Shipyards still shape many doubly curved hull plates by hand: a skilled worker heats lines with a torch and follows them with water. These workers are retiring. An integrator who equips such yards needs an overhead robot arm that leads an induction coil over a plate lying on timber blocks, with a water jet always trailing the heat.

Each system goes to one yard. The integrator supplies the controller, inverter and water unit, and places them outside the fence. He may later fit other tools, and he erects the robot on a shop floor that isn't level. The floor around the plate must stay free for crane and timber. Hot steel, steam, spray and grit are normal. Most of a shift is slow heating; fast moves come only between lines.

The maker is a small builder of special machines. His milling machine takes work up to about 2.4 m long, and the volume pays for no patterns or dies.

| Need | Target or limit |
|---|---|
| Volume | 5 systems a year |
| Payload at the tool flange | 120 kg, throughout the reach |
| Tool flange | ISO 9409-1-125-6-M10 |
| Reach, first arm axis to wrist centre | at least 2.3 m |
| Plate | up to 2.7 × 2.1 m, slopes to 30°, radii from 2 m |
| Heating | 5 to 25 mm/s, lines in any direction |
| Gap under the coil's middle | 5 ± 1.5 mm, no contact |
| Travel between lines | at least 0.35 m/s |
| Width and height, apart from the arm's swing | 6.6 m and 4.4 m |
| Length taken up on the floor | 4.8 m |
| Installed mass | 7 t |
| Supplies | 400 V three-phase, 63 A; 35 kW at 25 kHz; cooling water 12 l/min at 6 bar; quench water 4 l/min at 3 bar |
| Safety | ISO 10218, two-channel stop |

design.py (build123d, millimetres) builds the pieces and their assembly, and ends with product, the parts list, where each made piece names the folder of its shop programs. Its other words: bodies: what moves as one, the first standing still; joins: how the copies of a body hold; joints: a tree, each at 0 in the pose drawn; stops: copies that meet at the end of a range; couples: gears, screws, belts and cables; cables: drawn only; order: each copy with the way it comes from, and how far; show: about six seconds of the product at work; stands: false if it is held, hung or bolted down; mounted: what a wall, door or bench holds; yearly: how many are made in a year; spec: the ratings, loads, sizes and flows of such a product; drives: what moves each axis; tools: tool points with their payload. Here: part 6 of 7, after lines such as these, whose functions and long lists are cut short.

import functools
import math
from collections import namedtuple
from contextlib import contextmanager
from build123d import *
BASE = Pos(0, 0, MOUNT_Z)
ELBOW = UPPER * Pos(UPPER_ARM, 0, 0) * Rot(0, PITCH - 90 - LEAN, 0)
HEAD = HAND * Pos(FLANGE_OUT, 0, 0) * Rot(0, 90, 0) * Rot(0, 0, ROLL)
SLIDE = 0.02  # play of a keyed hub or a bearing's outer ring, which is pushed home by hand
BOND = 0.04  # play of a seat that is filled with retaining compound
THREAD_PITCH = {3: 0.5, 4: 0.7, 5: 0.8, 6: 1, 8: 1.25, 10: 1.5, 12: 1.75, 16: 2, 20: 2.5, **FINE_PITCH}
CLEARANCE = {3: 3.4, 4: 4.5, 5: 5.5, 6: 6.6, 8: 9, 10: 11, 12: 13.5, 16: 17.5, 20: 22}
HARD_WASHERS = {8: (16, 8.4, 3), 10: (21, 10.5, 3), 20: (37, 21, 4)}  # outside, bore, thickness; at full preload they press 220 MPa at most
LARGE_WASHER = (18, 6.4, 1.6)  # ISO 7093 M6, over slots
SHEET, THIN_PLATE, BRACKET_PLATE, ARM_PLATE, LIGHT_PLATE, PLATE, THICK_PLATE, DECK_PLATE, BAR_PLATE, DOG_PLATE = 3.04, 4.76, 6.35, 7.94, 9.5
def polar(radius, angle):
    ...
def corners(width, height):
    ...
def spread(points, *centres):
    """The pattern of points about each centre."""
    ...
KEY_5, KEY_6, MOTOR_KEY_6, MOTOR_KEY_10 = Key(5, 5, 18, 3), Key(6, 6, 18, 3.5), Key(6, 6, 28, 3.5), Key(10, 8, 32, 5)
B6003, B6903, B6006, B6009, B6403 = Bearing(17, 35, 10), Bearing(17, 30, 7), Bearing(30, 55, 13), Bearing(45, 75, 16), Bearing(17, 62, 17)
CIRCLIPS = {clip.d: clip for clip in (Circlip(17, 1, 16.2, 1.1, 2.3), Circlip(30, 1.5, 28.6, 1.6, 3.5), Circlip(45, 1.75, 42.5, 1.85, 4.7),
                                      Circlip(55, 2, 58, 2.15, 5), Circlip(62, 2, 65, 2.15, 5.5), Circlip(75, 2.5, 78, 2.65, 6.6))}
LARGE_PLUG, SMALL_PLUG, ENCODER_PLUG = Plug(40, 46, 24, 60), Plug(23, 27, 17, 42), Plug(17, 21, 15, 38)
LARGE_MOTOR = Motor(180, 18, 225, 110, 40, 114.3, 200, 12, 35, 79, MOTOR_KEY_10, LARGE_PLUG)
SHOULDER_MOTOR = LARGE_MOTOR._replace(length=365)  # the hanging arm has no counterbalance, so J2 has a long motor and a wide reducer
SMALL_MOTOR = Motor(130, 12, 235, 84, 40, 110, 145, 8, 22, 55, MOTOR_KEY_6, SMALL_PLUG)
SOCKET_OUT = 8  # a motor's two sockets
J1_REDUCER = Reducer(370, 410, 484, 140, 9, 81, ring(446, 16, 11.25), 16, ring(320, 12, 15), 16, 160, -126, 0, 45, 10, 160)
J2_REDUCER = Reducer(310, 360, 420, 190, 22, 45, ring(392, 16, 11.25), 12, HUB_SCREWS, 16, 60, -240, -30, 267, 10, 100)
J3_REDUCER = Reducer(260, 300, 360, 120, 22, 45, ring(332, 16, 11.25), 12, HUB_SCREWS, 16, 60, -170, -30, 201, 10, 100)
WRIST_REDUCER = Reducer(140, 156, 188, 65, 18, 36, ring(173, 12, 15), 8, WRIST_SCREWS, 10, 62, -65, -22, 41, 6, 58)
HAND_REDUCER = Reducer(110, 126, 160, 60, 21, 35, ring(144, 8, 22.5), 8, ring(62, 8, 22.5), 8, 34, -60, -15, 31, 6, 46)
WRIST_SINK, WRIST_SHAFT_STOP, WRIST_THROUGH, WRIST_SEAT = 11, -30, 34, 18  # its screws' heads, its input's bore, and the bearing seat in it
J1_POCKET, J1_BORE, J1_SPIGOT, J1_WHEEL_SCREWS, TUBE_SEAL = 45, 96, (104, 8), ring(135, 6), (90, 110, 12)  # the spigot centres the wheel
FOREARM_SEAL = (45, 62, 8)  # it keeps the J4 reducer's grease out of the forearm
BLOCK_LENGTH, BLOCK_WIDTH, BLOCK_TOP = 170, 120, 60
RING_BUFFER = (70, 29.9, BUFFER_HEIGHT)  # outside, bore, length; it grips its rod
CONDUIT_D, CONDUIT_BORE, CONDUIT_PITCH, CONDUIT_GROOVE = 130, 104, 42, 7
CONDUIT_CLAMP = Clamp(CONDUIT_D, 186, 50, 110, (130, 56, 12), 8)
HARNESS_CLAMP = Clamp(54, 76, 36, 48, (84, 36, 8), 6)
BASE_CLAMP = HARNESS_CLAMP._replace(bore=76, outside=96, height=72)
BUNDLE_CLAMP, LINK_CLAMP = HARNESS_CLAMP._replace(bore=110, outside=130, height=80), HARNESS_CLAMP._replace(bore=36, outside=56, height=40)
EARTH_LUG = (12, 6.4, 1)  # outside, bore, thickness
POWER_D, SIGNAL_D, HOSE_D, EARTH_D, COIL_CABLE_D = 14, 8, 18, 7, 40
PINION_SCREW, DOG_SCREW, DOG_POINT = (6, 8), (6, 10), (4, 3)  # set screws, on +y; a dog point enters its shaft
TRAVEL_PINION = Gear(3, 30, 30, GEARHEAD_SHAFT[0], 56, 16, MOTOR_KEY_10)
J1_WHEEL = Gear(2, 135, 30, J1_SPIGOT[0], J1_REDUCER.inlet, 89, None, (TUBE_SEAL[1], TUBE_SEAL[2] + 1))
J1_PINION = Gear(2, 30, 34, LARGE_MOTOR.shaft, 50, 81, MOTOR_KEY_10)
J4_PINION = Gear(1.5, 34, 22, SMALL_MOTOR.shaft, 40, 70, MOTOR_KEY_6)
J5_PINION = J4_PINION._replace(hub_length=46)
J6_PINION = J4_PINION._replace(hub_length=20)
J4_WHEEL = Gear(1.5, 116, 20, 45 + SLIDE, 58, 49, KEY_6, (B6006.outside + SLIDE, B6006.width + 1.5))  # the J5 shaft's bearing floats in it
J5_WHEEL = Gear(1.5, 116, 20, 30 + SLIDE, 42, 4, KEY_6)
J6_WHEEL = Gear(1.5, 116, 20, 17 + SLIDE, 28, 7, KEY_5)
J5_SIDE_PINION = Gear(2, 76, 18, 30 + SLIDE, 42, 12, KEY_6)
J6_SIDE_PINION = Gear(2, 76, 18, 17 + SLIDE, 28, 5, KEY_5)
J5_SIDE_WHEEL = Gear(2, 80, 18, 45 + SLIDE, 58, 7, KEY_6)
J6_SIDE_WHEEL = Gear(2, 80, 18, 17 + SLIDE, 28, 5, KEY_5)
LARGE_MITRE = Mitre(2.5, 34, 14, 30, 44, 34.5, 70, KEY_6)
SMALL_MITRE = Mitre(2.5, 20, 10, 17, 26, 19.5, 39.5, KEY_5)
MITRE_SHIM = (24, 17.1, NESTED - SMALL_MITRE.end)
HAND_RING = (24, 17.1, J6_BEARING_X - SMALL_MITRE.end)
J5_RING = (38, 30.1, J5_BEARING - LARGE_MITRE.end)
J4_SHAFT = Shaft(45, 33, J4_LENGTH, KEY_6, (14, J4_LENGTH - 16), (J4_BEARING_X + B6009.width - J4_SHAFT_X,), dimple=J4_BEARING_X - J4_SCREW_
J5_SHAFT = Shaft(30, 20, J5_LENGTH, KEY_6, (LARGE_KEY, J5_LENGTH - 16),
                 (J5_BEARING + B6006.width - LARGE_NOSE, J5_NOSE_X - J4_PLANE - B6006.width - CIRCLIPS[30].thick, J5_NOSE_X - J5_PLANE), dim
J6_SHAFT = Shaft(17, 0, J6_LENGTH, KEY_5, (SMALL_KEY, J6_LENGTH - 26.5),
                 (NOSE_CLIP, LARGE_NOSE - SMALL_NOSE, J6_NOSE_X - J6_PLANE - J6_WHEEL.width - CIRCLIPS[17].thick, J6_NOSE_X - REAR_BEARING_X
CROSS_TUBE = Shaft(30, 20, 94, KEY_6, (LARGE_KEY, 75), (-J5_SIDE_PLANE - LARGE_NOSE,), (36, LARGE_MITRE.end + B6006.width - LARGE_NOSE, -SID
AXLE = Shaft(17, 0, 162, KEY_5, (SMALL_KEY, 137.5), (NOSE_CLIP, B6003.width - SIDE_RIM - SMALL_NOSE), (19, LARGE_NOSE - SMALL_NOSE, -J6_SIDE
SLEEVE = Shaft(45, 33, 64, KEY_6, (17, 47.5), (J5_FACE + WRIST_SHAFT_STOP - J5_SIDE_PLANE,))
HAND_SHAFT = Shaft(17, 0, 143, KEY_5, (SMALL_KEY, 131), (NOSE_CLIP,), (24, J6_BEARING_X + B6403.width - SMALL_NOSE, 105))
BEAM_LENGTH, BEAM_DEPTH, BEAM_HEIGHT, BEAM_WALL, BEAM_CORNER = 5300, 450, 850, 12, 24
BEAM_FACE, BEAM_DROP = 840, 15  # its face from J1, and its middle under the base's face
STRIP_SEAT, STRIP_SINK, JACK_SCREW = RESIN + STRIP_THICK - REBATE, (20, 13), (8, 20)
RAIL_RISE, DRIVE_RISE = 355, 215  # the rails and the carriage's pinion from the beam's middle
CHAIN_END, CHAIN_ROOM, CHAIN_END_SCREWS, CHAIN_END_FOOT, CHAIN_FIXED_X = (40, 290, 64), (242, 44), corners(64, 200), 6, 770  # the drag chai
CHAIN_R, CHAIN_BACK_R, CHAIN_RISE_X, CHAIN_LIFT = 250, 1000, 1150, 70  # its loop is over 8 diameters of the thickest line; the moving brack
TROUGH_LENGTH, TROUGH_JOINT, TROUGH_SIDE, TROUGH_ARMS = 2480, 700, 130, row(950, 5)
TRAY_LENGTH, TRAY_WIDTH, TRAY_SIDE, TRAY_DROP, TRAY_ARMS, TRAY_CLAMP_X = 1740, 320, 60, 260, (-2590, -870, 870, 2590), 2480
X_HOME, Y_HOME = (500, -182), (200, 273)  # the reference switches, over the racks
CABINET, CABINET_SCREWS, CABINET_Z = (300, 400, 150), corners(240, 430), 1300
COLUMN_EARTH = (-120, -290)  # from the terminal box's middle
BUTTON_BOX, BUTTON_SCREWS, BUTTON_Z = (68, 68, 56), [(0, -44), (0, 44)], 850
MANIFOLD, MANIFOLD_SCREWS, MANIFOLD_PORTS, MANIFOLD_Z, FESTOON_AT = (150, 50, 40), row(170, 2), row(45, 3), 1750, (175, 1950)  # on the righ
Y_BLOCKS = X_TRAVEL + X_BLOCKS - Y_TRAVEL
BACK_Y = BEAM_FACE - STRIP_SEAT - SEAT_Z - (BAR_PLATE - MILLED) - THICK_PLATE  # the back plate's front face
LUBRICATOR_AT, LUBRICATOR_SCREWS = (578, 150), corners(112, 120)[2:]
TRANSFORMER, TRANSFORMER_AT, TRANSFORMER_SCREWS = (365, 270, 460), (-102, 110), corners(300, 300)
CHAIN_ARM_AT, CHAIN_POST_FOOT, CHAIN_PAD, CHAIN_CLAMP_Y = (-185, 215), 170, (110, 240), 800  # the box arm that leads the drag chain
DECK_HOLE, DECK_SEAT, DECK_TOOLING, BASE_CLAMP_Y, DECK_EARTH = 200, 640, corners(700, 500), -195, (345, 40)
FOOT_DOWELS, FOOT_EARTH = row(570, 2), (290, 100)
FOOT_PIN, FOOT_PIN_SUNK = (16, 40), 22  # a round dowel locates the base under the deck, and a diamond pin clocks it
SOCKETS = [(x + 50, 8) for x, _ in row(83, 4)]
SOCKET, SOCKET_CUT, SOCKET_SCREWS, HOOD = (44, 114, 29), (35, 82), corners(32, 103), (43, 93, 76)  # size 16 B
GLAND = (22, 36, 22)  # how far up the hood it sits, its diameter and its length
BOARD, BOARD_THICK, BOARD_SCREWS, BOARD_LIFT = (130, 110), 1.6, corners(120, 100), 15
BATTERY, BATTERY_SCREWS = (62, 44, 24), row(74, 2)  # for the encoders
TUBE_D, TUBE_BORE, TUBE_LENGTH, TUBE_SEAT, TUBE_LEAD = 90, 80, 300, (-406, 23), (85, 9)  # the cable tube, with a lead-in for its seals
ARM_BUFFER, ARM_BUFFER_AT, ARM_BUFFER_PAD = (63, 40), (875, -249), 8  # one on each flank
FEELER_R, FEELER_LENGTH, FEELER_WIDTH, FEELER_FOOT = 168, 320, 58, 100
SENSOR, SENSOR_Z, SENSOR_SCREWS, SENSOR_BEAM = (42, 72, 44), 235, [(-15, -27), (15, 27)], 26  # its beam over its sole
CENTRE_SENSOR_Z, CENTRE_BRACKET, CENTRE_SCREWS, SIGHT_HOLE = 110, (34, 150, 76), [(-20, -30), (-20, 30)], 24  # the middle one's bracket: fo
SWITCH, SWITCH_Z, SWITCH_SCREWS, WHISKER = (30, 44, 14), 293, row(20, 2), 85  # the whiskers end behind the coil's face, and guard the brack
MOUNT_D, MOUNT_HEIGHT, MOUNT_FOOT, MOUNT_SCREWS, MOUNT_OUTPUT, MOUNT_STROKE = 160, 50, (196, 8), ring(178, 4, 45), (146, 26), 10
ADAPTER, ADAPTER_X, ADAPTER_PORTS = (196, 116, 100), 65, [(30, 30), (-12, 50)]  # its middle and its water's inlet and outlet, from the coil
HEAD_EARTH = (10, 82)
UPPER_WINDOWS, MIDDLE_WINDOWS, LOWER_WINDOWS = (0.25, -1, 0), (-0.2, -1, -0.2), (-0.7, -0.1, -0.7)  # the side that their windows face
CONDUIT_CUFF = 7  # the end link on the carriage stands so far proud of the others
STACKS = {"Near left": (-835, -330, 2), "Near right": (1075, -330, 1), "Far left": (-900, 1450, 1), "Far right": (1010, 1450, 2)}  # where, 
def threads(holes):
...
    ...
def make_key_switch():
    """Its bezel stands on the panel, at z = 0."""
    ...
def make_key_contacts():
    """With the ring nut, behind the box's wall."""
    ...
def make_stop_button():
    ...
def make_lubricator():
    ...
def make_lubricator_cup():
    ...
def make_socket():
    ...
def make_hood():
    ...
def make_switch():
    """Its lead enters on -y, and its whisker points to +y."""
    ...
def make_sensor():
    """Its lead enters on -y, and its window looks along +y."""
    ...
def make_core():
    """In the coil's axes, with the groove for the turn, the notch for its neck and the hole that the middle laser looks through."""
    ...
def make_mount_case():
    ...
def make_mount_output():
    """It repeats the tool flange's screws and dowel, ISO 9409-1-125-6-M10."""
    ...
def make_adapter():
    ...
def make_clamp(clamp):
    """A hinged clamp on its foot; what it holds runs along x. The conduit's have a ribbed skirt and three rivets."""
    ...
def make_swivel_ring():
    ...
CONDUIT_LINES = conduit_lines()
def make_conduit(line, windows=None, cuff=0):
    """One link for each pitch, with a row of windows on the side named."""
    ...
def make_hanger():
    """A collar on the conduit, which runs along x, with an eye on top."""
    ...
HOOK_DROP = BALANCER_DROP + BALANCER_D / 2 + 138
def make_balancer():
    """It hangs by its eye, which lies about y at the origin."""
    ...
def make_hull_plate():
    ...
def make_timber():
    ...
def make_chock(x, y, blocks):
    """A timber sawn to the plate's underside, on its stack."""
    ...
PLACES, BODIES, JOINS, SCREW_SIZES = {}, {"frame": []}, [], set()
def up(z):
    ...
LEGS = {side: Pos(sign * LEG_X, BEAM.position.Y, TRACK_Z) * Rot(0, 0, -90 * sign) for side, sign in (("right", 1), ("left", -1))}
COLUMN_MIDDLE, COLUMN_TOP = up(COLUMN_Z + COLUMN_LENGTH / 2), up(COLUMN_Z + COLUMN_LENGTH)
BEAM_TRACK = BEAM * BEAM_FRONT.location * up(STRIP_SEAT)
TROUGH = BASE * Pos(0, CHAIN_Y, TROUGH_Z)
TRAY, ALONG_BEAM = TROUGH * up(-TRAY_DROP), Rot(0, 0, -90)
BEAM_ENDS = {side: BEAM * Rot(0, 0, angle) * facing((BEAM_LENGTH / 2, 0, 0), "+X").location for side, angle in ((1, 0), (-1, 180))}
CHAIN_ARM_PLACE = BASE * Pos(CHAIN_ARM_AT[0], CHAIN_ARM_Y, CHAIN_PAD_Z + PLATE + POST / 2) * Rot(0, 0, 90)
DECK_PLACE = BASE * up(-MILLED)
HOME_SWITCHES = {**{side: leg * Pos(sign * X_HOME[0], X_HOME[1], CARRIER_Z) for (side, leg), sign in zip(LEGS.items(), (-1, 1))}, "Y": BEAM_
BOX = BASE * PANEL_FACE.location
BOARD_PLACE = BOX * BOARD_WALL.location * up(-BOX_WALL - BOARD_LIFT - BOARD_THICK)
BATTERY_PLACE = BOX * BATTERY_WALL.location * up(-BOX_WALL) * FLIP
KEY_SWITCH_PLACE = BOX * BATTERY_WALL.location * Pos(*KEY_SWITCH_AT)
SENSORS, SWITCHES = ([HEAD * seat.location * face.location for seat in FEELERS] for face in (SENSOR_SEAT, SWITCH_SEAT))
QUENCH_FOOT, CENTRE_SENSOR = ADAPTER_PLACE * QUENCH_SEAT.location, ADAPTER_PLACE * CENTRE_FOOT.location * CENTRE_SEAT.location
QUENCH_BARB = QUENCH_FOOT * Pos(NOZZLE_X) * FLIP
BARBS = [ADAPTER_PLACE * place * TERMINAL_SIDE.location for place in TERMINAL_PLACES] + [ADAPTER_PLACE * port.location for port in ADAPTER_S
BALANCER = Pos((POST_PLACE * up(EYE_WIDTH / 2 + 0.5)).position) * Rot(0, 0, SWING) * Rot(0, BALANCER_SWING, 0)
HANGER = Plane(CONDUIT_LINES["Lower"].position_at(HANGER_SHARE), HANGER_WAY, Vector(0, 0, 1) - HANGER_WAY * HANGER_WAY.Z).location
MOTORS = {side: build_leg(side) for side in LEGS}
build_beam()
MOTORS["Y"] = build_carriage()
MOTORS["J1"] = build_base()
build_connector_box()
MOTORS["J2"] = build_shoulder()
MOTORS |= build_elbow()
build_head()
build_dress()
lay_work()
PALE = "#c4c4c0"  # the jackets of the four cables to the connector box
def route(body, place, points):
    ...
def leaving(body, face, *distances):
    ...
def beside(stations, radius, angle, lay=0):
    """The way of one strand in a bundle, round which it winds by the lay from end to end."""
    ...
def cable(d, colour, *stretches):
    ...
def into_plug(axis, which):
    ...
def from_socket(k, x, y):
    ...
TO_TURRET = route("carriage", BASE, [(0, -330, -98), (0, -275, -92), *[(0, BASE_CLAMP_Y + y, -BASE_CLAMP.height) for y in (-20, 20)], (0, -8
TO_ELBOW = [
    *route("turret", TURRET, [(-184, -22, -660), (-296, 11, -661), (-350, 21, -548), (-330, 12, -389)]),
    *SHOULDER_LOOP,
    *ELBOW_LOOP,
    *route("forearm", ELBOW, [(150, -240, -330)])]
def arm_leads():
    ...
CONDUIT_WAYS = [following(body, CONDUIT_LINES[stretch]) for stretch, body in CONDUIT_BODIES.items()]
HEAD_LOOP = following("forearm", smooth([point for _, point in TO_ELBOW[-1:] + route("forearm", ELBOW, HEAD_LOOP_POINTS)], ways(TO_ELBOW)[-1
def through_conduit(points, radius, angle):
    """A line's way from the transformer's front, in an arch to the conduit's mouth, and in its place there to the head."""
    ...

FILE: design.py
def head_leads():
    """The coil's power cable, the three hoses and the sensors' leads."""
    front = TRANSFORMER_AT[1] - TRANSFORMER[1] / 2
    red = through_conduit([(-245, front, 230), (-136, -170, 312), (103, -302, 308)], 26, 270)
    to_adapter = route("flange", HEAD, [(-146, 266, 127), (-123, 213, 166), (-96, 152, 176), (-64, 81, 156), (-54, ADAPTER[1] / 2, 147)])
    yield cable(COIL_CABLE_D, "dark red", red, to_adapter)
    yield cable(COIL_CABLE_D + 2, "black", red[-2:], to_adapter)  # its heat sleeve, from the conduit to the adapter
    hoses = [  # its way from the transformer's manifold, its place in the conduit, its way on the head and its tail
        ([(0, front, 185), (34, -107, 258)], 45, [(-195, 275, 150), (-165, 240, 228), (-125, 165, 220)], leaving("flange", BARBS[0], 60, 8)),
        ([(45, front, 185), (65, -265, 279)], 135, [(-153, 218, 107), (-138, 174, 128)], leaving("flange", BARBS[3], 50, 8)),
        ([(22, front, 185), (53, -262, 262)], 188, [(-118, 225, 110), (-55, 150, 120), (45, 108, 118), (100, 30, 112), (116, -60, 100), (84, -122, 80), (20, -118, 68), (-22, -82, 95)], leaving("flange", QUENCH_BARB, 40, 8))]
    for arch, angle, loop, tail in hoses:
        yield cable(HOSE_D, "black", through_conduit(arch, 32, angle), route("flange", HEAD, loop), tail)
    yield cable(HOSE_D, "black", leaving("flange", BARBS[1], 8, 45), route("flange", HEAD, [(-124, -175, 216), (-114, -230, 184), (-92, -234, 124), (-76, -185, 88)]), leaving("flange", BARBS[2], 32, 8))
    # The sensors' lead stays outside the conduit, and is tied to it only from the hanger on, so that it never comes to the ring.
    outside = route("forearm", ELBOW, [(515, -29, -393), (666, -28, -412), (804, -98, -523)]) + beside(CONDUIT_WAYS[2][4:], CONDUIT_D / 2 + 23, 195)
    yield cable(SIGNAL_D, "black", from_socket(3, 0, 0), TO_TURRET, TO_ELBOW, HEAD_LOOP[1:], outside, route("flange", HEAD, [(-72, 290, -120), (-66, 280, 20), (-52, 190, 88), (-24, 100, 92), (-20, ADAPTER[1] / 2, 92)]))
    yield cable(EARTH_D, "yellow green", through_conduit([(65, front, 165), (96, -203, 264)], 40, 215),
                route("flange", HEAD, [(-108, 256, 100), (-40, 160, 100), (4, 112, 84), (HEAD_EARTH[0], HEAD_EARTH[1] + 7, TOOL_Z + 4)]))
    yield cable(34, "black", HEAD_LOOP)
    for k, (sensor, switch) in enumerate(zip(SENSORS, SWITCHES)):
        side, arm = ADAPTER[k % 2] / 2 + polar(ADAPTER_X - COIL_X, 90 * k)[0], HEAD * Rot(0, 0, 90 * k)
        yield cable(6, "black", route("flange", arm, [(side, -44, 135), (FEELER_R, -44, 135)]), route("flange", sensor, [(x, -SENSOR[1] / 2 - y, SENSOR[2] / 2) for x, y in ((-12, 55), (0, 16))]))
        yield cable(5, "black", route("flange", arm, [(side, 0, 160), (FEELER_R - 14, 0, 168), (FEELER_R - 7, 0, 195)]), route("flange", switch, [(0, -SWITCH[1] / 2 - y, SWITCH[2] / 2) for y in (25, 0)]))
    yield cable(6, "black", route("flange", CENTRE_SENSOR, [(x, -y, SENSOR[2] / 2) for x, y in ((-50, CENTRE_SENSOR_Z), (-44, 92), (-6, 72), (0, SENSOR[1] / 2 + 16))]))
    yield cable(5, "black", route("flange", HEAD, [(MOUNT_D / 2, 0, 36), (104, 0, 44), (110, 0, 68), (88, 0, 86), (ADAPTER_X - COIL_X + ADAPTER[0] / 2, 0, 86)]))


CHAIN_LINES = [24] * len(SOCKETS) + [30, POWER_D, SIGNAL_D, 6, 5] + [HOSE_D] * len(MANIFOLD_PORTS)  # side by side, 2 apart
CHAIN_BAND = (CHAIN_END[1] - CHAIN_ROOM[0]) / 2
BOXES = {side: leg * COLUMN_MIDDLE * CABINET_SEAT.location for side, leg in LEGS.items()}
BUNDLE_R, ENTRY_R = 38, 110  # in the clamps the lines lie in a ring, round the link cable; their least bend before the moving bracket
CHAIN_LOW = SHEET + CHAIN_END[2] / 2  # the lower run's middle over the trough's underside


def arc(centre, radius, start, end, count):
    return spread([polar(radius, start + (end - start) * k / count) for k in range(count + 1)], centre)


def to_column(side, clamp):
    """Through the clamp in the tray's end, round the beam's corner and down through the clamps on its end."""
    level, out = SHEET + clamp.height, BEAM_LENGTH / 2 + LIGHT_PLATE + clamp.height
    corner = [(TRAY_CLAMP_X - 60, 0, level), (TRAY_CLAMP_X, 0, level), (out - 170, 0, level), (out - 45, -55, level + 30), (out, -180, level + 40), (out, -335, -20)]
    down = [s for seat in END_CLAMP_SEATS for s in route("gantry", BEAM_ENDS[side] * seat.location, [(x, 0, clamp.height) for x in (60, 0, -60)])]
    return route("gantry", TRAY, [(side * x, y, z) for x, y, z in corner]) + down


def along_chain(y, beyond):
    """From the moving bracket to the fixed one, and so far past their middles. The upper run glides, rises by its back bend, and goes round the loop."""
    moving, glide = CHAIN_ARM_AT[0], CHAIN_LOW + CHAIN_END[2]
    slope = math.degrees(math.acos(1 - (2 * CHAIN_R - CHAIN_END[2]) / (CHAIN_R + CHAIN_BACK_R)))
    foot = CHAIN_RISE_X + polar(CHAIN_R + CHAIN_BACK_R, slope)[1]
    run = [(moving + 300, glide + CHAIN_LIFT / 2), (moving + 540, glide), (moving + 700, glide), (CHAIN_RISE_X - 200, glide), *arc((CHAIN_RISE_X, glide + CHAIN_BACK_R), CHAIN_BACK_R, -90, slope - 90, 7), *arc((foot, CHAIN_LOW + CHAIN_R), CHAIN_R, 90 + slope, -90, 8)[1:],
           *[(x, CHAIN_LOW) for x in (foot - 125, CHAIN_FIXED_X + 60, CHAIN_FIXED_X - beyond)]]
    return route("carriage", TROUGH, [(moving + x, y, glide + CHAIN_LIFT) for x in (-beyond, 60)]) + route("gantry", TROUGH, [(x, y, z) for x, z in run])


def through_chain(k, *start):
    """One line: from the carriage, along the chain arm, through the drag chain and the tray, to the right column's terminal box or manifold."""
    d, hose = CHAIN_LINES[k], k + len(MANIFOLD_PORTS) - len(CHAIN_LINES)
    y = sum(CHAIN_LINES[:k]) + 2 * k + d / 2 + 3 - CHAIN_ROOM[0] / 2
    angle, entry, lying = 180 + math.degrees(y / BUNDLE_R), -CHAIN_ROOM[0] / 2 - ENTRY_R, SHEET + d / 2 + 1
    on_arm = route("carriage", CHAIN_ARM_PLACE * CHAIN_CLAMP_SEAT.location * up(BUNDLE_CLAMP.height) * Rot(180 - angle, 0, 0), [(x, -BUNDLE_R, 0) for x in (-90, -20, 20, 90)])
    fan = route("carriage", TROUGH, [(*p, CHAIN_LOW + CHAIN_END[2] + CHAIN_LIFT) for p in arc((CHAIN_ARM_AT[0] - 80, entry), y - entry, 180, 90, 3)])
    bend = (TRAY_DROP + CHAIN_LOW - lying) / 2
    in_tray = route("gantry", TRAY, [(x, y, z) for x, z in arc((TROUGH_JOINT, lying + bend), bend, 90, 270, 6) + [(x, lying) for x in (CHAIN_FIXED_X, TRAY_CLAMP_X - 600, TRAY_CLAMP_X - 450)]])
    if hose < 0:
        end = route("gantry", BOXES["right"], [(28 * k - 140, CABINET[1] / 2 + rise, CABINET[2] / 2) for rise in (120, 0)])
    else:
        end = route("gantry", LEGS["right"] * COLUMN_MIDDLE * MANIFOLD_SEAT.location, [(MANIFOLD_PORTS[hose][0], MANIFOLD[1] / 2 + rise, MANIFOLD[2] / 2) for rise in (110, 20)])
    return cable(d, PALE if k < len(SOCKETS) else "black", *start, on_arm, fan, along_chain(y, 20), in_tray, beside(to_column(1, BUNDLE_CLAMP), BUNDLE_R, angle), end)


def round_post(z):
    """In front of the chain arm's post."""
    return route("carriage", BASE, [(CHAIN_ARM_AT[0] + x, CHAIN_ARM_FRONT - y, z + rise) for x, y, rise in ((40, 150, -20), (-90, 40, 100))])

def feed_leads():
    """From the terminal boxes to the travel motors, and through the drag chain to the carriage."""
    for k, (x, y) in enumerate(SOCKETS):
        gland, post = BOX * BOX_FRONT.location * Pos(x, y + GLAND[0], SOCKET[2] + HOOD[2] + GLAND[2]), 26 * k - 345
        arch = [(x - 12, -712, -47), (x - 45 - 5 * k, -736, 10), (x - 85 - 13 * k, -704, 76), (0.5 * x - 205, -490, 230 + 4 * k), (post + 20 * k + 10, -280, 335), (post, -150, 300), (post, -130, 130), (post, -40, 70), (post, 340, 70), (post, 430, 130), (post, 475, 350), (post, 560, 560)]
        yield through_chain(k, leaving("carriage", gland, 0, 15), route("carriage", BASE, arch))
    back = TRANSFORMER_AT[1] + TRANSFORMER[1] / 2
    yield through_chain(4, route("carriage", BASE, [(-200, back, 400), (-215, 380, 415), (-280, 560, 580)]))
    for which in (0, 1):
        yield through_chain(5 + which, into_plug("Y", which)[::-1], route("carriage", BASE, [(-132, 408 - 60 * which, 332 - 25 * which)]), round_post(440 + 20 * which))
    yield through_chain(7, route("carriage", BASE, [(LUBRICATOR_AT[0] - 33, BACK_Y - 30, 196), (420, BACK_Y - 30, 260), (100, BACK_Y - 90, 400)]), round_post(475))
    yield through_chain(8, route("carriage", HOME_SWITCHES["Y"], [(0, 0, 10), (-15, 0, 24), (-120, 8, 26), (-150, 20, 70)]), route("carriage", BASE, [(-40, BACK_Y - 40, 370)]), round_post(485))
    for k, x in enumerate((-170, -145, -120)):
        yield through_chain(9 + k, route("carriage", BASE, [(x, back, 340), (x - 30, 360, 370), (x - 150, 560, 570)]))
    for side in (-1, 1):
        yield cable(CHAIN_BAND, "black", along_chain(side * (CHAIN_ROOM[0] + CHAIN_BAND) / 2, -CHAIN_END[0] / 2))
    link = [(x, (CHAIN_ROOM[0] + LINK_CLAMP.bore) / 2, SHEET + LINK_CLAMP.bore / 2) for x in (2000, 1850, -1850, -2000)]
    ends = [route("gantry", BOXES[side], [(x, CABINET[1] / 2 + rise, CABINET[2] / 2) for rise in (200, 0)]) for side, x in (("right", 122), ("left", 0))]
    yield cable(LINK_CLAMP.bore, "black", ends[0][::-1], to_column(1, BUNDLE_CLAMP)[::-1], route("gantry", TRAY, link), to_column(-1, LINK_CLAMP), ends[1])
    for side, box in BOXES.items():
        button, mid = LEGS[side] * COLUMN_MIDDLE * BUTTON_SEAT.location, CABINET[2] / 2
        for which, d in enumerate((POWER_D, SIGNAL_D)):
            x = 90 + 30 * which
            down = route("gantry", box, [(x, -CABINET[1] / 2, mid), (x, -CABINET[1] / 2 - 100, mid)]) + route("gantry", LEGS[side], [(-270, 110, 1000 + 40 * which), (-290, -200, 760 + 40 * which), (-190, -330, 570 + 50 * which)])
            back = route("gantry", LEGS[side], [(x, 25 * which - 330, z) for x, z in arc((86, 471 + 65 * which), 60, 90, -45, 3)])
            yield cable(d, "black", down, back, into_plug(f"X {side}", which))
        sign = 1 if side == "left" else -1
        down = route("gantry", box, [(-60 * sign, -CABINET[1] / 2 - drop, mid) for drop in (0, 80)]) + route("gantry", LEGS[side], [(260 * sign, 120, 1100), (330 * sign, -150, 900), (480 * sign, X_HOME[1], 400)])
        yield cable(5, "black", down, leaving("gantry", HOME_SWITCHES[side], 60, 10))
        yield cable(SIGNAL_D, "black", route("gantry", box, [(-20, -CABINET[1] / 2, 30)]), route("gantry", button, [(-20, BUTTON_BOX[1] / 2, 30)]))
        yield cable(EARTH_D, "yellow green", route("gantry", box, [(COLUMN_EARTH[0] + 40, -CABINET[1] / 2, 30), (COLUMN_EARTH[0] + 30, COLUMN_EARTH[1] + 40, 20), (COLUMN_EARTH[0], COLUMN_EARTH[1] + 7, 4)]))


def grease_lines():
    """From the lubricator to the carriage's four blocks and its pinion; the legs' blocks and racks are greased by hand."""
    ends = [[(x * 160, y * 120, 46), (x * 150, y * 300, 48), (x * 172, y * (RAIL_RISE - 3), 50), (x * (Y_BLOCKS - BLOCK_LENGTH / 2), y * RAIL_RISE, 50)] for x, y in corners(2, 2)]
    for k, end in enumerate([*ends, [(200, 100, 44), (70, 190, 40), (40, DRIVE_RISE + 35, 33)]]):
        x, y = LUBRICATOR_AT[0] + 8 * (k - 2), LUBRICATOR_AT[1] + LUBRICATOR_SCREWS[0][1] - 22 + BEAM_DROP
        yield cable(5, "black", route("carriage", BEAM_TRACK, [(x, y, 185), (x, y - 35, 178), (612, 7 * k, 115), (612, 7 * k - 10, 62), (560, 7 * k - 14, 44), *end]))


def box_leads():
    board = BOARD_PLACE * Pos(0, -BOARD[1] / 2 + 6, BOARD_THICK + 5)
    for x, start in ((-36, from_socket(3, 0, -25)), (20, from_socket(0, -10, -36))):
        yield cable(6, "grey", start, route("carriage", board, [(x, -22, -40), (x, -22, -4), (x, 0, 0)]))
    terminals = [route("carriage", KEY_SWITCH_PLACE, [(0, y, z) for z in (-45, -70)]) for y in (15, -15)]
    yield cable(3, "red", from_socket(3, 8, 25), terminals[0][::-1])
    yield cable(3, "red", terminals[1], route("carriage", board, [(-52, -22, -40), (-52, -22, -4), (-52, 0, 0)]))
    yield cable(4, "red", leaving("carriage", BATTERY_PLACE, BATTERY[2], BATTERY[2] + 30), from_socket(2, 10, -36)[::-1])
    stud = BOX * BATTERY_WALL.location * Pos(*EARTH_AT)
    foot, deck = BASE * FOOT_UNDER.location * Pos(*FOOT_EARTH), DECK_PLACE * DECK_UNDER.location * Pos(*DECK_EARTH)
    yield cable(EARTH_D, "yellow green", route("carriage", stud, [(0, 7, 4), (0, 35, 18)]), route("carriage", BASE, [(306, -378, -128), (318, -300, -100)]), route("carriage", foot, [(8, 60, 22), (0, 7, 4)]))
    yield cable(EARTH_D, "yellow green", route("carriage", foot, [(7, 0, 4), (36, -8, 8)]), route("carriage", deck, [(0, 32, 20), (0, 7, 4)]))


def bridge(before, after):
    """The conduit's supple stretch between two held ones"""
    ends = [[(body, point + way * run, way) for run in runs] for (body, point, way), runs in ((before[-1], (-20, 0)), (after[0], (0, 20)))]
    return cable(CONDUIT_D - 2 * CONDUIT_GROOVE, "black", *ends)


CABLES = [*arm_leads(), *head_leads(), *feed_leads(), *grease_lines(), *box_leads(), *map(bridge, CONDUIT_WAYS, CONDUIT_WAYS[1:]),
          cable(6, "grey", leaving("balancer", BALANCER, 4 - HOOK_DROP), leaving("forearm", HANGER, CONDUIT_D / 2 + 58))]


# ================================================================ Assembly


def copies(name, piece):
    return [place * piece for place in PLACES[name]]


if __name__ == "__main__":
    assembly = Compound(children=[
        *copies("Track bed", make_section(TRACK_BED)),  # Track bed
        *copies("Carrier", make_section(CARRIER_TUBE)),  # Carrier
        *copies("Column", make_section(COLUMN_TUBE)),  # Column
        *copies("Beam", make_section(BEAM_TUBE)),  # Beam
        *copies("Rail strip", make_section(RAIL_STRIP)),  # Rail strip
        *copies("Rack strip", make_section(RACK_STRIP)),  # Rack strip
        *copies("Quench block", make_section(QUENCH)),  # Quench block
        *copies("End stop", make_section(END_STOP)),  # End stop
        *copies("Pedestal post", make_section(PEDESTAL_POST)),  # Pedestal post
        *copies("Sole plate", make_plate(SOLE_PLATE)),  # Sole plate
        *copies("Carrier end", make_plate(CARRIER_END)),  # Carrier end
        *copies("Gusset", make_plate(LEG_GUSSET)),  # Gusset
        *copies("Cap plate", make_plate(CAP_PLATE)),  # Cap plate
        *copies("Beam end", make_plate(BEAM_END)),  # Beam end
        *copies("Diaphragm", make_plate(DIAPHRAGM)),  # Diaphragm
        *copies("Saddle", make_plate(SADDLE)),  # Saddle
        *copies("Back plate", make_plate(BACK_PLATE)),  # Back plate
        *copies("Spacer bar", make_plate(SPACER)),  # Spacer bar
        *copies("Deck", make_plate(DECK)),  # Deck
        *copies("Cheek", make_plate(CHEEK)),  # Cheek
        *copies("Roof", make_plate(ROOF)),  # Roof
        *copies("Front plate", make_plate(FRONT_PLATE)),  # Front plate
        *copies("Pedestal foot", make_plate(PEDESTAL_FOOT)),  # Pedestal foot
        *copies("Pedestal rib", make_plate(PEDESTAL_WEB)),  # Pedestal rib
        *copies("Ring plate", make_plate(RING_PLATE)),  # Ring plate
        *copies("Name plate", make_plate(SIGN_PLATE)),  # Name plate
        *copies("Chain tray", make_folded(CHAIN_TRAY)),  # Chain tray
        *copies("Glide tray", make_folded(GLIDE_TRAY)),  # Glide tray
        *copies("Cable tray", make_folded(CABLE_TRAY)),  # Cable tray
        *copies("Tray arm", make_plate(TRAY_ARM_PLATE)),  # Tray arm
        *copies("Chain arm", make_section(CHAIN_ARM)),  # Chain arm
        *copies("Chain post", make_section(CHAIN_POST)),  # Chain post
        *copies("Chain plate", make_plate(CHAIN_PLATE)),  # Chain plate
        *copies("Connector box", make_folded(CONNECTOR_BOX)),  # Connector box
        *copies("Box lid", make_plate(BOX_LID)),  # Box lid
        *copies("Box floor", make_plate(BOX_FLOOR)),  # Box floor
        *copies("Hatch cover", make_plate(HATCH_COVER)),  # Hatch cover
        *copies("Blanking plate", make_plate(BLANKING_PLATE)),  # Blanking plate
        *copies("Motor guard", make_folded(MOTOR_GUARD)),  # Motor guard
        *copies("Lead bracket", make_folded(LEAD_BRACKET)),  # Lead bracket
        *copies("Stop dog", make_plate(STOP_DOG)),  # Stop dog
        *copies("Insulating strip", make_plate(INSULATING_STRIP)),  # Insulating strip
        *copies("Terminal hood", make_terminal_hood()),  # Terminal hood
        *copies("Centring ring", make_sleeve(*CENTRING_RING)),  # Centring ring
        *copies("Brake board", make_plate(BRAKE_BOARD)),  # Brake board
        *copies("Base", make_casting(BASE_CASTING)),  # Base
        *copies("Turret", make_casting(TURRET_CASTING)),  # Turret
        *copies("Upper arm", make_casting(UPPER_ARM_CASTING)),  # Upper arm
        *copies("Elbow housing", make_casting(ELBOW_CASTING)),  # Elbow housing
        *copies("Forearm", make_casting(FOREARM_CASTING)),  # Forearm
        *copies("Wrist housing", make_casting(WRIST_CASTING)),  # Wrist housing
        *copies("Side cover", make_casting(SIDE_COVER_CASTING)),  # Side cover
        *copies("Tilt housing", make_casting(TILT_CASTING)),  # Tilt housing
        *copies("Travel pinion", make_gear(TRAVEL_PINION, pinion_holes(TRAVEL_PINION))),  # Travel pinion
        *copies("J1 wheel", make_gear(J1_WHEEL, J1_WHEEL_HOLES)),  # J1 wheel
        *copies("J1 pinion", make_gear(J1_PINION, pinion_holes(J1_PINION))),  # J1 pinion
        *copies("J4 pinion", make_gear(J4_PINION, pinion_holes(J4_PINION))),  # J4 pinion
        *copies("J5 pinion", make_gear(J5_PINION, pinion_holes(J5_PINION))),  # J5 pinion
        *copies("J6 pinion", make_gear(J6_PINION, pinion_holes(J6_PINION))),  # J6 pinion
        *copies("J4 wheel", make_gear(J4_WHEEL, J4_WHEEL_HOLES)),  # J4 wheel
        *copies("J5 wheel", make_gear(J5_WHEEL)),  # J5 wheel
        *copies("J6 wheel", make_gear(J6_WHEEL)),  # J6 wheel
        *copies("J5 side pinion", make_gear(J5_SIDE_PINION)),  # J5 side pinion
        *copies("J5 side wheel", make_gear(J5_SIDE_WHEEL)),  # J5 side wheel
        *copies("J6 side pinion", make_gear(J6_SIDE_PINION)),  # J6 side pinion
        *copies("J6 side wheel", make_gear(J6_SIDE_WHEEL)),  # J6 side wheel
        *copies("J4 shaft", make_shaft(J4_SHAFT)),  # J4 shaft
        *copies("J5 shaft", make_shaft(J5_SHAFT)),  # J5 shaft
        *copies("J6 shaft", make_shaft(J6_SHAFT)),  # J6 shaft
        *copies("Cross tube", make_shaft(CROSS_TUBE)),  # Cross tube
        *copies("Axle", make_shaft(AXLE)),  # Axle
        *copies("Sleeve", make_shaft(SLEEVE)),  # Sleeve
        *copies("Hand shaft", make_shaft(HAND_SHAFT)),  # Hand shaft
        *copies("Stop rod", make_shaft(STOP_ROD)),  # Stop rod
        *copies("Cable tube", make_turned(CABLE_TUBE, TUBE_BORE)),  # Cable tube
        *copies("Bearing spacer", make_sleeve(*SPACER_RING)),  # Bearing spacer
        *copies("Hand ring", make_sleeve(*HAND_RING)),  # Hand ring
        *copies("J5 ring", make_sleeve(*J5_RING)),  # J5 ring
        *copies("Coil support", make_coil_support()),  # Coil support
        *copies("Mitre cover", make_turned(COVER_OUTSIDE, 0, COVER_HOLES)),  # Mitre cover
        *copies("Tool flange", make_tool_flange()),  # Tool flange

        *copies("Balancer post", make_turned(POST_OUTSIDE, CLEARANCE[12])),  # Balancer post
        *copies("Head plate", make_plate(HEAD_PLATE)),  # Head plate
        *copies("Tool plate", make_plate(TOOL_PLATE)),  # Tool plate
        *copies("Feeler bracket", make_folded(FEELER_BRACKET)),  # Feeler bracket
        *copies("Feeler rib", make_plate(FEELER_WEB)),  # Feeler rib
        *copies("Sensor bracket", make_folded(SENSOR_BRACKET)),  # Sensor bracket
        *copies("Terminal", make_terminal()),  # Terminal
        *copies("Coil", make_coil()),  # Coil
        *copies("Shoulder motor case", make_motor_case(SHOULDER_MOTOR)),  # Shoulder motor case
        *copies("Shoulder motor stator", make_stator(SHOULDER_MOTOR)),  # Shoulder motor stator
        *copies("Shoulder motor brake", make_brake(SHOULDER_MOTOR)),  # Shoulder motor brake
        *copies("Shoulder motor encoder", make_encoder(SHOULDER_MOTOR)),  # Shoulder motor encoder
        *copies("Shoulder motor rotor", make_rotor(SHOULDER_MOTOR)),  # Shoulder motor rotor
        *copies("Shoulder motor O-ring", make_o_ring(motor_gland(SHOULDER_MOTOR))),  # Shoulder motor O-ring
        *copies("Large motor case", make_motor_case(LARGE_MOTOR)),  # Large motor case
        *copies("Large motor stator", make_stator(LARGE_MOTOR)),  # Large motor stator
        *copies("Large motor brake", make_brake(LARGE_MOTOR)),  # Large motor brake
        *copies("Large motor encoder", make_encoder(LARGE_MOTOR)),  # Large motor encoder
        *copies("Large motor rotor", make_rotor(LARGE_MOTOR)),  # Large motor rotor
        *copies("Large motor O-ring", make_o_ring(motor_gland(LARGE_MOTOR))),  # Large motor O-ring
        *copies("Small motor case", make_motor_case(SMALL_MOTOR)),  # Small motor case
        *copies("Small motor stator", make_stator(SMALL_MOTOR)),  # Small motor stator
        *copies("Small motor brake", make_brake(SMALL_MOTOR)),  # Small motor brake
        *copies("Small motor encoder", make_encoder(SMALL_MOTOR)),  # Small motor encoder
        *copies("Small motor rotor", make_rotor(SMALL_MOTOR)),  # Small motor rotor
        *copies("Small motor O-ring", make_o_ring(motor_gland(SMALL_MOTOR))),  # Small motor O-ring
        *copies("Large motor plug", make_motor_plug(LARGE_PLUG)),  # Large motor plug
        *copies("Motor plug", make_motor_plug(SMALL_PLUG)),  # Motor plug
        *copies("Encoder plug", make_motor_plug(ENCODER_PLUG)),  # Encoder plug
        *copies("Gearhead case", make_gearhead_case()),  # Gearhead case
        *copies("Gearhead output", make_gearhead_output()),  # Gearhead output
        *copies("Gearhead input", make_gearhead_input()),  # Gearhead input
        *copies("J1 reducer case", make_reducer_case(J1_REDUCER)),  # J1 reducer case
        *copies("J1 reducer seal", make_reducer_seal(J1_REDUCER)),  # J1 reducer seal
        *copies("J1 reducer O-ring", make_o_ring(reducer_gland(J1_REDUCER))),  # J1 reducer O-ring
        *copies("J1 reducer bearing", make_main_bearing(J1_REDUCER)),  # J1 reducer bearing
        *copies("J1 reducer output", make_reducer_output(J1_REDUCER)),  # J1 reducer output
        *copies("J1 reducer input", make_reducer_input(J1_REDUCER, J1_BORE, 0)),  # J1 reducer input
        *copies("J2 reducer case", make_reducer_case(J2_REDUCER)),  # J2 reducer case
        *copies("J2 reducer seal", make_reducer_seal(J2_REDUCER)),  # J2 reducer seal
        *copies("J2 reducer O-ring", make_o_ring(reducer_gland(J2_REDUCER))),  # J2 reducer O-ring
        *copies("J2 reducer bearing", make_main_bearing(J2_REDUCER)),  # J2 reducer bearing
        *copies("J2 reducer output", make_reducer_output(J2_REDUCER)),  # J2 reducer output
        *copies("J2 reducer input", make_arm_input(J2_REDUCER)),  # J2 reducer input
        *copies("J3 reducer case", make_reducer_case(J3_REDUCER)),  # J3 reducer case
        *copies("J3 reducer seal", make_reducer_seal(J3_REDUCER)),  # J3 reducer seal
        *copies("J3 reducer O-ring", make_o_ring(reducer_gland(J3_REDUCER))),  # J3 reducer O-ring
        *copies("J3 reducer bearing", make_main_bearing(J3_REDUCER)),  # J3 reducer bearing
        *copies("J3 reducer output", make_reducer_output(J3_REDUCER)),  # J3 reducer output
        *copies("J3 reducer input", make_arm_input(J3_REDUCER)),  # J3 reducer input
        *copies("Wrist reducer case", make_reducer_case(WRIST_REDUCER)),  # Wrist reducer case
        *copies("Wrist reducer seal", make_reducer_seal(WRIST_REDUCER)),  # Wrist reducer seal
        *copies("Wrist reducer O-ring", make_o_ring(reducer_gland(WRIST_REDUCER))),  # Wrist reducer O-ring
        *copies("Wrist reducer bearing", make_main_bearing(WRIST_REDUCER)),  # Wrist reducer bearing
        *copies("Wrist reducer output", make_reducer_output(WRIST_REDUCER)),  # Wrist reducer output
        *copies("Wrist reducer input", make_reducer_input(WRIST_REDUCER, J4_SHAFT.d + BOND, WRIST_SHAFT_STOP, KEY_6, WRIST_THROUGH)),  # Wrist reducer input
        *copies("J6 reducer case", make_reducer_case(HAND_REDUCER)),  # J6 reducer case
        *copies("J6 reducer seal", make_reducer_seal(HAND_REDUCER)),  # J6 reducer seal
        *copies("J6 reducer O-ring", make_o_ring(reducer_gland(HAND_REDUCER))),  # J6 reducer O-ring
        *copies("J6 reducer bearing", make_main_bearing(HAND_REDUCER)),  # J6 reducer bearing
        *copies("J6 reducer output", make_reducer_output(HAND_REDUCER)),  # J6 reducer output
        *copies("J6 reducer input", make_reducer_input(HAND_REDUCER, HAND_SHAFT.d + SLIDE, -25, KEY_5)),  # J6 reducer input
        *copies("Large mitre gear", make_mitre(LARGE_MITRE)),  # Large mitre gear
        *copies("Small mitre gear", make_mitre(SMALL_MITRE)),  # Small mitre gear
        *copies("Mitre shim", make_sleeve(*MITRE_SHIM)),  # Mitre shim
        *copies("Set screw M6x8", make_set_screw(*PINION_SCREW)),  # Set screw M6x8
        *copies("Set screw M8x20", make_set_screw(*JACK_SCREW)),  # Set screw M8x20
        *copies("Dog screw", make_dog_screw()),  # Dog screw
        *copies("Circlip 17", make_circlip(CIRCLIPS[17])),  # Circlip 17
        *copies("Circlip 30", make_circlip(CIRCLIPS[30])),  # Circlip 30
        *copies("Circlip 45", make_circlip(CIRCLIPS[45])),  # Circlip 45
        *copies("Circlip 55", make_circlip(CIRCLIPS[55])),  # Circlip 55
        *copies("Circlip 62", make_circlip(CIRCLIPS[62])),  # Circlip 62
        *copies("Circlip 75", make_circlip(CIRCLIPS[75])),  # Circlip 75
        *copies("Cable bush", make_cable_bush()),  # Cable bush
        *copies("Edge trim", make_edge_trim()),  # Edge trim
        *copies("Button cap", make_button_cap()),  # Button cap
        *copies("Earth lug", make_sleeve(*EARTH_LUG)),  # Earth lug
        *copies("Nut M6", make_nut(6, 10, 5.2)),  # Nut M6
        *copies("Bearing 6003 inner ring", make_inner_ring(B6003)),  # Bearing 6003 inner ring
        *copies("Bearing 6003 outer ring", make_outer_ring(B6003)),  # Bearing 6003 outer ring
        *copies("Bearing 6903 inner ring", make_inner_ring(B6903)),  # Bearing 6903 inner ring
        *copies("Bearing 6903 outer ring", make_outer_ring(B6903)),  # Bearing 6903 outer ring
        *copies("Bearing 6006 inner ring", make_inner_ring(B6006)),  # Bearing 6006 inner ring
        *copies("Bearing 6006 outer ring", make_outer_ring(B6006)),  # Bearing 6006 outer ring
        *copies("Bearing 6009 inner ring", make_inner_ring(B6009)),  # Bearing 6009 inner ring
        *copies("Bearing 6009 outer ring", make_outer_ring(B6009)),  # Bearing 6009 outer ring
        *copies("Bearing 6403 inner ring", make_inner_ring(B6403)),  # Bearing 6403 inner ring
        *copies("Bearing 6403 outer ring", make_outer_ring(B6403)),  # Bearing 6403 outer ring
        *copies("Key 5x18", make_key(KEY_5)),  # Key 5x18
        *copies("Key 6x18", make_key(KEY_6)),  # Key 6x18
        *copies("Tube seal", make_shaft_seal(*TUBE_SEAL)),  # Tube seal
        *copies("Forearm seal", make_shaft_seal(*FOREARM_SEAL)),  # Forearm seal
        *copies("Grease plug", make_grease_plug()),  # Grease plug
        *copies("Rail", make_rail()),  # Rail
        *copies("Rail cap", make_rail_cap()),  # Rail cap
        *copies("Resin bed", make_resin_bed()),  # Resin bed
        *copies("Reference switch", make_home_switch()),  # Reference switch
        *copies("Chain end", make_chain_end()),  # Chain end
        *copies("Glide bar", make_glide_bar()),  # Glide bar
        *copies("Water manifold", make_manifold()),  # Water manifold
        *copies("Key switch", make_key_switch()),  # Key switch
        *copies("Key switch contacts", make_key_contacts()),  # Key switch contacts
        *copies("Rail block", make_rail_block()),  # Rail block
        *copies("Rack", make_rack()),  # Rack
        *copies("Rack brush", make_rack_brush()),  # Rack brush
        *copies("Buffer", make_absorber()),  # Buffer
        *copies("Buffer plunger", make_plunger()),  # Buffer plunger
        *copies("Arm buffer", make_buffer(*ARM_BUFFER)),  # Arm buffer
        *copies("Block buffer", make_block_buffer()),  # Block buffer
        *copies("Ring buffer", make_sleeve(*RING_BUFFER)),  # Ring buffer
        *copies("Way cover", make_way_cover()),  # Way cover
        *copies("Terminal box", make_housing(CABINET, CABINET_SCREWS, 6, 6, True)),  # Terminal box
        *copies("Stop station", make_housing(BUTTON_BOX, BUTTON_SCREWS, 4)),  # Stop station
        *copies("Stop button", make_stop_button()),  # Stop button
        *copies("Transformer", make_transformer()),  # Transformer
        *copies("Lubricator", make_lubricator()),  # Lubricator
        *copies("Lubricator cup", make_lubricator_cup()),  # Lubricator cup
        *copies("Socket", make_socket()),  # Socket
        *copies("Plug hood", make_hood()),  # Plug hood
        *copies("Battery", make_housing(BATTERY, BATTERY_SCREWS, 4)),  # Battery
        *copies("Board spacer", make_nut(3, 5.5, BOARD_LIFT)),  # Board spacer
        *copies("Coil adapter", make_adapter()),  # Coil adapter
        *copies("Hose barb", make_hose_barb()),  # Hose barb
        *copies("Quench nozzle", make_nozzle()),  # Quench nozzle
        *copies("Flux core", make_core()),  # Flux core
        *copies("Gap sensor", make_sensor()),  # Gap sensor
        *copies("Feeler switch", make_switch()),  # Feeler switch
        *copies("Collision sensor case", make_mount_case()),  # Collision sensor case
        *copies("Collision sensor output", make_mount_output()),  # Collision sensor output
        *copies("Harness clamp", make_clamp(HARNESS_CLAMP)),  # Harness clamp
        *copies("Base clamp", make_clamp(BASE_CLAMP)),  # Base clamp
        *copies("Bundle clamp", make_clamp(BUNDLE_CLAMP)),  # Bundle clamp
        *copies("Link clamp", make_clamp(LINK_CLAMP)),  # Link clamp
        *copies("Conduit clamp", make_clamp(CONDUIT_CLAMP)),  # Conduit clamp
        *copies("Swivel ring", make_swivel_ring()),  # Swivel ring
        *copies("Upper conduit", make_conduit(CONDUIT_LINES["Upper"], UPPER_WINDOWS, CONDUIT_CUFF)),  # Upper conduit
        *copies("Middle conduit", make_conduit(CONDUIT_LINES["Middle"], MIDDLE_WINDOWS)),  # Middle conduit
        *copies("Lower conduit", make_conduit(CONDUIT_LINES["Lower"], LOWER_WINDOWS)),  # Lower conduit
        *copies("Head conduit", make_conduit(CONDUIT_LINES["Head"])),  # Head conduit
        *copies("Conduit hanger", make_hanger()),  # Conduit hanger
        *copies("Balancer", make_balancer()),  # Balancer
        *copies("Nut M20", make_nut(20, 30, 18)),  # Nut M20
        *copies("Large washer M6", make_sleeve(*LARGE_WASHER)),  # Large washer M6
        *copies("Washer M12", make_sleeve(24, 13, 2.5)),  # Washer M12
        *copies("Hardened washer M8", make_sleeve(*HARD_WASHERS[8])),  # Hardened washer M8
        *copies("Hardened washer M10", make_sleeve(*HARD_WASHERS[10])),  # Hardened washer M10
        *copies("Hardened washer M20", make_sleeve(*HARD_WASHERS[20])),  # Hardened washer M20
        *copies("Dowel 6x20", make_dowel(6, 20)),  # Dowel 6x20
        *copies("Diamond pin 6x20", make_diamond_pin(6)),  # Diamond pin 6x20
        *copies("Diamond pin 10x20", make_diamond_pin(10)),  # Diamond pin 10x20
        *copies("Dowel 16x40", make_dowel(*FOOT_PIN)),  # Dowel 16x40
        *copies("Diamond pin 16x40", make_diamond_pin(*FOOT_PIN, FOOT_PIN_SUNK)),  # Diamond pin 16x40
        *copies("Countersunk screw M10x30", make_countersunk_screw(10, 30)),  # Countersunk screw M10x30
        *copies("Hull plate", make_hull_plate()),  # Hull plate
        *copies("Timber", make_timber()),  # Timber
        *copies("Near left chock", make_chock(*STACKS["Near left"])),  # Near left chock
        *copies("Near right chock", make_chock(*STACKS["Near right"])),  # Near right chock
        *copies("Far left chock", make_chock(*STACKS["Far left"])),  # Far left chock
        *copies("Far right chock", make_chock(*STACKS["Far right"])),  # Far right chock
        *copies("Screw M3x8", make_cap_screw(3, 8)),  # Screw M3x8
        *copies("Screw M3x10", make_cap_screw(3, 10)),  # Screw M3x10
        *copies("Screw M4x8", make_cap_screw(4, 8)),  # Screw M4x8
        *copies("Screw M4x10", make_cap_screw(4, 10)),  # Screw M4x10
        *copies("Screw M4x20", make_cap_screw(4, 20)),  # Screw M4x20
        *copies("Screw M5x16", make_cap_screw(5, 16)),  # Screw M5x16
        *copies("Screw M5x35", make_cap_screw(5, 35)),  # Screw M5x35
        *copies("Screw M5x50", make_cap_screw(5, 50)),  # Screw M5x50
        *copies("Screw M6x12", make_cap_screw(6, 12)),  # Screw M6x12
        *copies("Screw M6x16", make_cap_screw(6, 16)),  # Screw M6x16
        *copies("Screw M6x20", make_cap_screw(6, 20)),  # Screw M6x20
        *copies("Screw M6x25", make_cap_screw(6, 25)),  # Screw M6x25
        *copies("Screw M6x30", make_cap_screw(6, 30)),  # Screw M6x30
        *copies("Screw M6x45", make_cap_screw(6, 45)),  # Screw M6x45
        *copies("Screw M6x110", make_cap_screw(6, 110)),  # Screw M6x110
        *copies("Screw M8x16", make_cap_screw(8, 16)),  # Screw M8x16
        *copies("Screw M8x20", make_cap_screw(8, 20)),  # Screw M8x20
        *copies("Screw M8x25", make_cap_screw(8, 25)),  # Screw M8x25
        *copies("Screw M8x35", make_cap_screw(8, 35)),  # Screw M8x35
        *copies("Screw M8x40", make_cap_screw(8, 40)),  # Screw M8x40
        *copies("Screw M8x60", make_cap_screw(8, 60)),  # Screw M8x60
        *copies("Screw M10x16", make_cap_screw(10, 16)),  # Screw M10x16
        *copies("Screw M10x25", make_cap_screw(10, 25)),  # Screw M10x25
        *copies("Screw M10x50", make_cap_screw(10, 50)),  # Screw M10x50
        *copies("Screw M10x75", make_cap_screw(10, 75)),  # Screw M10x75
        *copies("Screw M10x140", make_cap_screw(10, 140)),  # Screw M10x140
        *copies("Screw M12x25", make_cap_screw(12, 25)),  # Screw M12x25
        *copies("Screw M12x35", make_cap_screw(12, 35)),  # Screw M12x35
        *copies("Screw M12x40", make_cap_screw(12, 40)),  # Screw M12x40
        *copies("Screw M12x50", make_cap_screw(12, 50)),  # Screw M12x50
        *copies("Screw M12x180", make_cap_screw(12, 180)),  # Screw M12x180
        *copies("Screw M16x55", make_cap_screw(16, 55)),  # Screw M16x55
        *copies("Screw M16x140", make_cap_screw(16, 140)),  # Screw M16x140
        *copies("Screw M16x160", make_cap_screw(16, 160)),  # Screw M16x160
        *copies("Screw M20x75", make_cap_screw(20, 75)),  # Screw M20x75
        *copies("Screw M20x90", make_cap_screw(20, 90)),  # Screw M20x90
    ])


# ================================================================ Product

ORANGE, GREEN, BLACK, DARK = "#ea5222 paint", "#4f9a2e paint", "#18181a paint", "dark grey paint"
STEEL, MILD, IRON, GEAR_STEEL, SHAFT_STEEL = "structural steel S355", "mild steel S235", "ductile iron", "case-hardening steel 16MnCr5", "alloy steel 42CrMo4"
CAST_ALLOY = "aluminium A356"
ALLOY, ALLOY_SHEET = "aluminium 6061-T6", "aluminium 5052-H32"
SHOULDER_SERVO = "AC servo motor 400 V 8.6 kW, 55 N m at 1500 rpm, 4500 rpm at most, with 24 V brake of 60 N m and absolute encoder"
LARGE_SERVO = "AC servo motor 400 V 4.4 kW, 28 N m at 1500 rpm, 4000 rpm at most, with 24 V brake of 44 N m and absolute encoder"
SMALL_SERVO = "AC servo motor 400 V 2.2 kW, 7 N m at 3000 rpm, 5000 rpm at most, with 24 V brake of 12 N m and absolute encoder"
GEARHEAD, GUIDE = "planetary gearbox 25:1, size 115", "profile rail guide size 45, with self-adhesive steel cover strip; flanged block with scrapers"
J1_UNIT, J2_UNIT, J3_UNIT = "hollow cycloidal reducer 45:1, 4900 N m", "cycloidal reducer 267:1, 11000 N m", "cycloidal reducer 201:1, 4900 N m"
WRIST_UNIT, HAND_UNIT = "hollow cycloidal reducer 41:1, 780 N m", "cycloidal reducer 31:1, 410 N m"
STOP_STATION, LUBRICATOR, CONNECTOR = "mushroom stop button in its box, two channels, 24 V", "automatic grease lubricator 24 V", "heavy-duty connector size 16 B, modular, 690 V, with 70 A and 40 A contacts, housing and hood"
ABSORBER = "hydraulic safety shock absorber M33x1.5, stroke 50, 620 J, for 0.1 to 0.6 m/s, with return spring and lock nut"
KEY_SWITCH = "panel key switch 22 mm, 2 positions, spring return, 1 NO, 24 V 10 A"
MOUNT = "spring-loaded collision sensor size 160, 120 N m, 1.5 kN, 10 mm and 8 degrees of give, self-resetting, two NC contacts 24 V"


def made(material, finish):
    return {"material": material, "finish": finish}


def bought(name, finish=None, grams=None, holes=(), stud=None, pitch=0, **more):
    listed = threads(holes) + ([{"male": True, "d": stud[0], "pitch": pitch or THREAD_PITCH[stud[0]], "from": [0, 0, 0], "to": [0, 0, -stud[1]]}] if stud else [])
    return {"bought": name, **({"finish": finish, "grams": grams, "material": "steel"} if finish else {}), **({"threads": listed} if listed else {}), **more}


PIECES = {
    "Track bed": made(STEEL, DARK),
    "Carrier": made(STEEL, GREEN),
    "Column": made(STEEL, GREEN),
    "Beam": made(STEEL, GREEN),
    "Rail strip": made(STEEL, GREEN),
    "Rack strip": made(STEEL, BLACK),
    "Quench block": made("brass C360", "brass"),
    "End stop": made(STEEL, DARK),
    "Pedestal post": made(STEEL, GREEN),
    "Sole plate": made(STEEL, GREEN),
    "Carrier end": made(STEEL, GREEN),
    "Gusset": made(STEEL, GREEN),
    "Cap plate": made(STEEL, GREEN),
    "Beam end": made(STEEL, GREEN),
    "Diaphragm": made(STEEL, "steel"),
    "Saddle": made(STEEL, GREEN),
    "Back plate": made(STEEL, GREEN),
    "Spacer bar": made(STEEL, GREEN),
    "Deck": made(STEEL, GREEN),
    "Cheek": made(STEEL, GREEN),
    "Roof": made(STEEL, GREEN),
    "Front plate": made(STEEL, GREEN),
    "Pedestal foot": made(STEEL, GREEN),
    "Pedestal rib": made(STEEL, GREEN),
    "Ring plate": made(STEEL, GREEN),
    "Name plate": made(ALLOY_SHEET, "aluminium"),
    "Chain tray": made(MILD, GREEN),
    "Glide tray": made(MILD, GREEN),
    "Cable tray": made(MILD, GREEN),
    "Tray arm": made(STEEL, GREEN),
    "Chain arm": made(STEEL, GREEN),
    "Chain post": made(STEEL, GREEN),
    "Chain plate": made(STEEL, GREEN),
    "Connector box": made(MILD, BLACK),
    "Box lid": made(MILD, BLACK),
    "Box floor": made(MILD, BLACK),
    "Hatch cover": made(MILD, BLACK),
    "Blanking plate": made(MILD, BLACK),
    "Motor guard": made(MILD, BLACK),
    "Lead bracket": made(MILD, BLACK),
    "Stop dog": made(STEEL, ORANGE),
    "Insulating strip": made("PTFE", "white plastic"),
    "Terminal hood": made("PA12", "#1c1c1e plastic"),
    "Centring ring": made("steel C45", "steel"),
    "Brake board": made("FR4", "green plastic"),
    "Base": made(IRON, ORANGE),
    "Turret": made(IRON, ORANGE),
    "Upper arm": made(IRON, ORANGE),
    "Elbow housing": made(CAST_ALLOY, ORANGE),
    "Forearm": made(CAST_ALLOY, ORANGE),
    "Wrist housing": made(CAST_ALLOY, ORANGE),
    "Side cover": made(CAST_ALLOY, ORANGE),
    "Tilt housing": made(CAST_ALLOY, ORANGE),
    "Travel pinion": made(GEAR_STEEL, "steel"),
    "J1 wheel": made(GEAR_STEEL, "steel"),
    "J1 pinion": made(GEAR_STEEL, "steel"),
    "J4 pinion": made(GEAR_STEEL, "steel"),
    "J5 pinion": made(GEAR_STEEL, "steel"),
    "J6 pinion": made(GEAR_STEEL, "steel"),
    "J4 wheel": made(GEAR_STEEL, "steel"),
    "J5 wheel": made(GEAR_STEEL, "steel"),
    "J6 wheel": made(GEAR_STEEL, "steel"),
    "J5 side pinion": made(GEAR_STEEL, "steel"),
    "J5 side wheel": made(GEAR_STEEL, "steel"),
    "J6 side pinion": made(GEAR_STEEL, "steel"),
    "J6 side wheel": made(GEAR_STEEL, "steel"),
    "J4 shaft": made(SHAFT_STEEL, "steel"),
    "J5 shaft": made(SHAFT_STEEL, "steel"),
    "J6 shaft": made(SHAFT_STEEL, "steel"),
    "Cross tube": made(SHAFT_STEEL, "steel"),
    "Axle": made(SHAFT_STEEL, "steel"),
    "Sleeve": made(SHAFT_STEEL, "steel"),
    "Hand shaft": made(SHAFT_STEEL, "steel"),
    "Stop rod": made(SHAFT_STEEL, "steel"),
    "Cable tube": made("steel C45", "steel"),
    "Bearing spacer": made("steel C45", "steel"),
    "Hand ring": made("steel C45", "steel"),
    "J5 ring": made("steel C45", "steel"),
    "Coil support": made("phenolic laminate", "#2a221e plastic"),
    "Mitre cover": made(ALLOY, ORANGE),
    "Tool flange": made("steel C45", "blackened steel"),
    "Balancer post": made("steel C45", "zinc steel"),
    "Head plate": made(ALLOY, "aluminium"),
    "Tool plate": made(ALLOY, "aluminium"),
    "Feeler bracket": made(ALLOY_SHEET, "aluminium"),
    "Feeler rib": made(ALLOY_SHEET, "aluminium"),
    "Sensor bracket": made(ALLOY_SHEET, "aluminium"),
    "Terminal": made("copper", "copper"),
    "Coil": made("copper", "#26222a paint"),
    "Shoulder motor case": bought(SHOULDER_SERVO, BLACK, 11200, socket_thread(motor_sockets(SHOULDER_MOTOR)[0]), material="aluminium"),
    "Shoulder motor stator": bought(SHOULDER_SERVO, "copper", 18000),
    "Shoulder motor brake": bought(SHOULDER_SERVO, "steel", 5700),
    "Shoulder motor encoder": bought(SHOULDER_SERVO, BLACK, 800, socket_thread(motor_sockets(SHOULDER_MOTOR)[1]), material="aluminium"),
    "Shoulder motor rotor": bought(SHOULDER_SERVO, "steel", 9100),
    "Shoulder motor O-ring": bought(SHOULDER_SERVO, "black rubber", 1, material="rubber NBR"),
    "Large motor case": bought(LARGE_SERVO, BLACK, 7500, socket_thread(motor_sockets(LARGE_MOTOR)[0]), material="aluminium"),
    "Large motor stator": bought(LARGE_SERVO, "copper", 9500),
    "Large motor brake": bought(LARGE_SERVO, "steel", 3200),
    "Large motor encoder": bought(LARGE_SERVO, BLACK, 800, socket_thread(motor_sockets(LARGE_MOTOR)[1]), material="aluminium"),
    "Large motor rotor": bought(LARGE_SERVO, "steel", 5000),
    "Large motor O-ring": bought(LARGE_SERVO, "black rubber", 1, material="rubber NBR"),
    "Small motor case": bought(SMALL_SERVO, BLACK, 3000, socket_thread(motor_sockets(SMALL_MOTOR)[0]), material="aluminium"),
    "Small motor stator": bought(SMALL_SERVO, "copper", 4300),
    "Small motor brake": bought(SMALL_SERVO, "steel", 1400),
    "Small motor encoder": bought(SMALL_SERVO, BLACK, 400, socket_thread(motor_sockets(SMALL_MOTOR)[1]), material="aluminium"),
    "Small motor rotor": bought(SMALL_SERVO, "steel", 2000),
    "Small motor O-ring": bought(SMALL_SERVO, "black rubber", 1, material="rubber NBR"),
    "Large motor plug": bought("angled circular power plug M40, 630 V 70 A, keyed", BLACK, 380, stud=(LARGE_PLUG.thread, SOCKET_OUT - 1), material="zinc"),
    "Motor plug": bought("angled circular power plug M23, 630 V 28 A, keyed", BLACK, 90, stud=(SMALL_PLUG.thread, SOCKET_OUT - 1), material="zinc"),
    "Encoder plug": bought("angled circular signal plug M17, 12 poles, keyed", BLACK, 50, stud=(ENCODER_PLUG.thread, SOCKET_OUT - 1), material="zinc"),
    "Gearhead case": bought(GEARHEAD, BLACK, 7500, GEARHEAD_HOLES),
    "Gearhead output": bought(GEARHEAD, "steel", 3300),
    "Gearhead input": bought(GEARHEAD, "steel", 500),
    "J1 reducer case": bought(J1_UNIT, ORANGE, 42000, J1_CASE_HOLES),
    "J1 reducer seal": bought(J1_UNIT, "black rubber", 150, material="rubber NBR"),
    "J1 reducer O-ring": bought(J1_UNIT, "black rubber", 11, material="rubber NBR"),
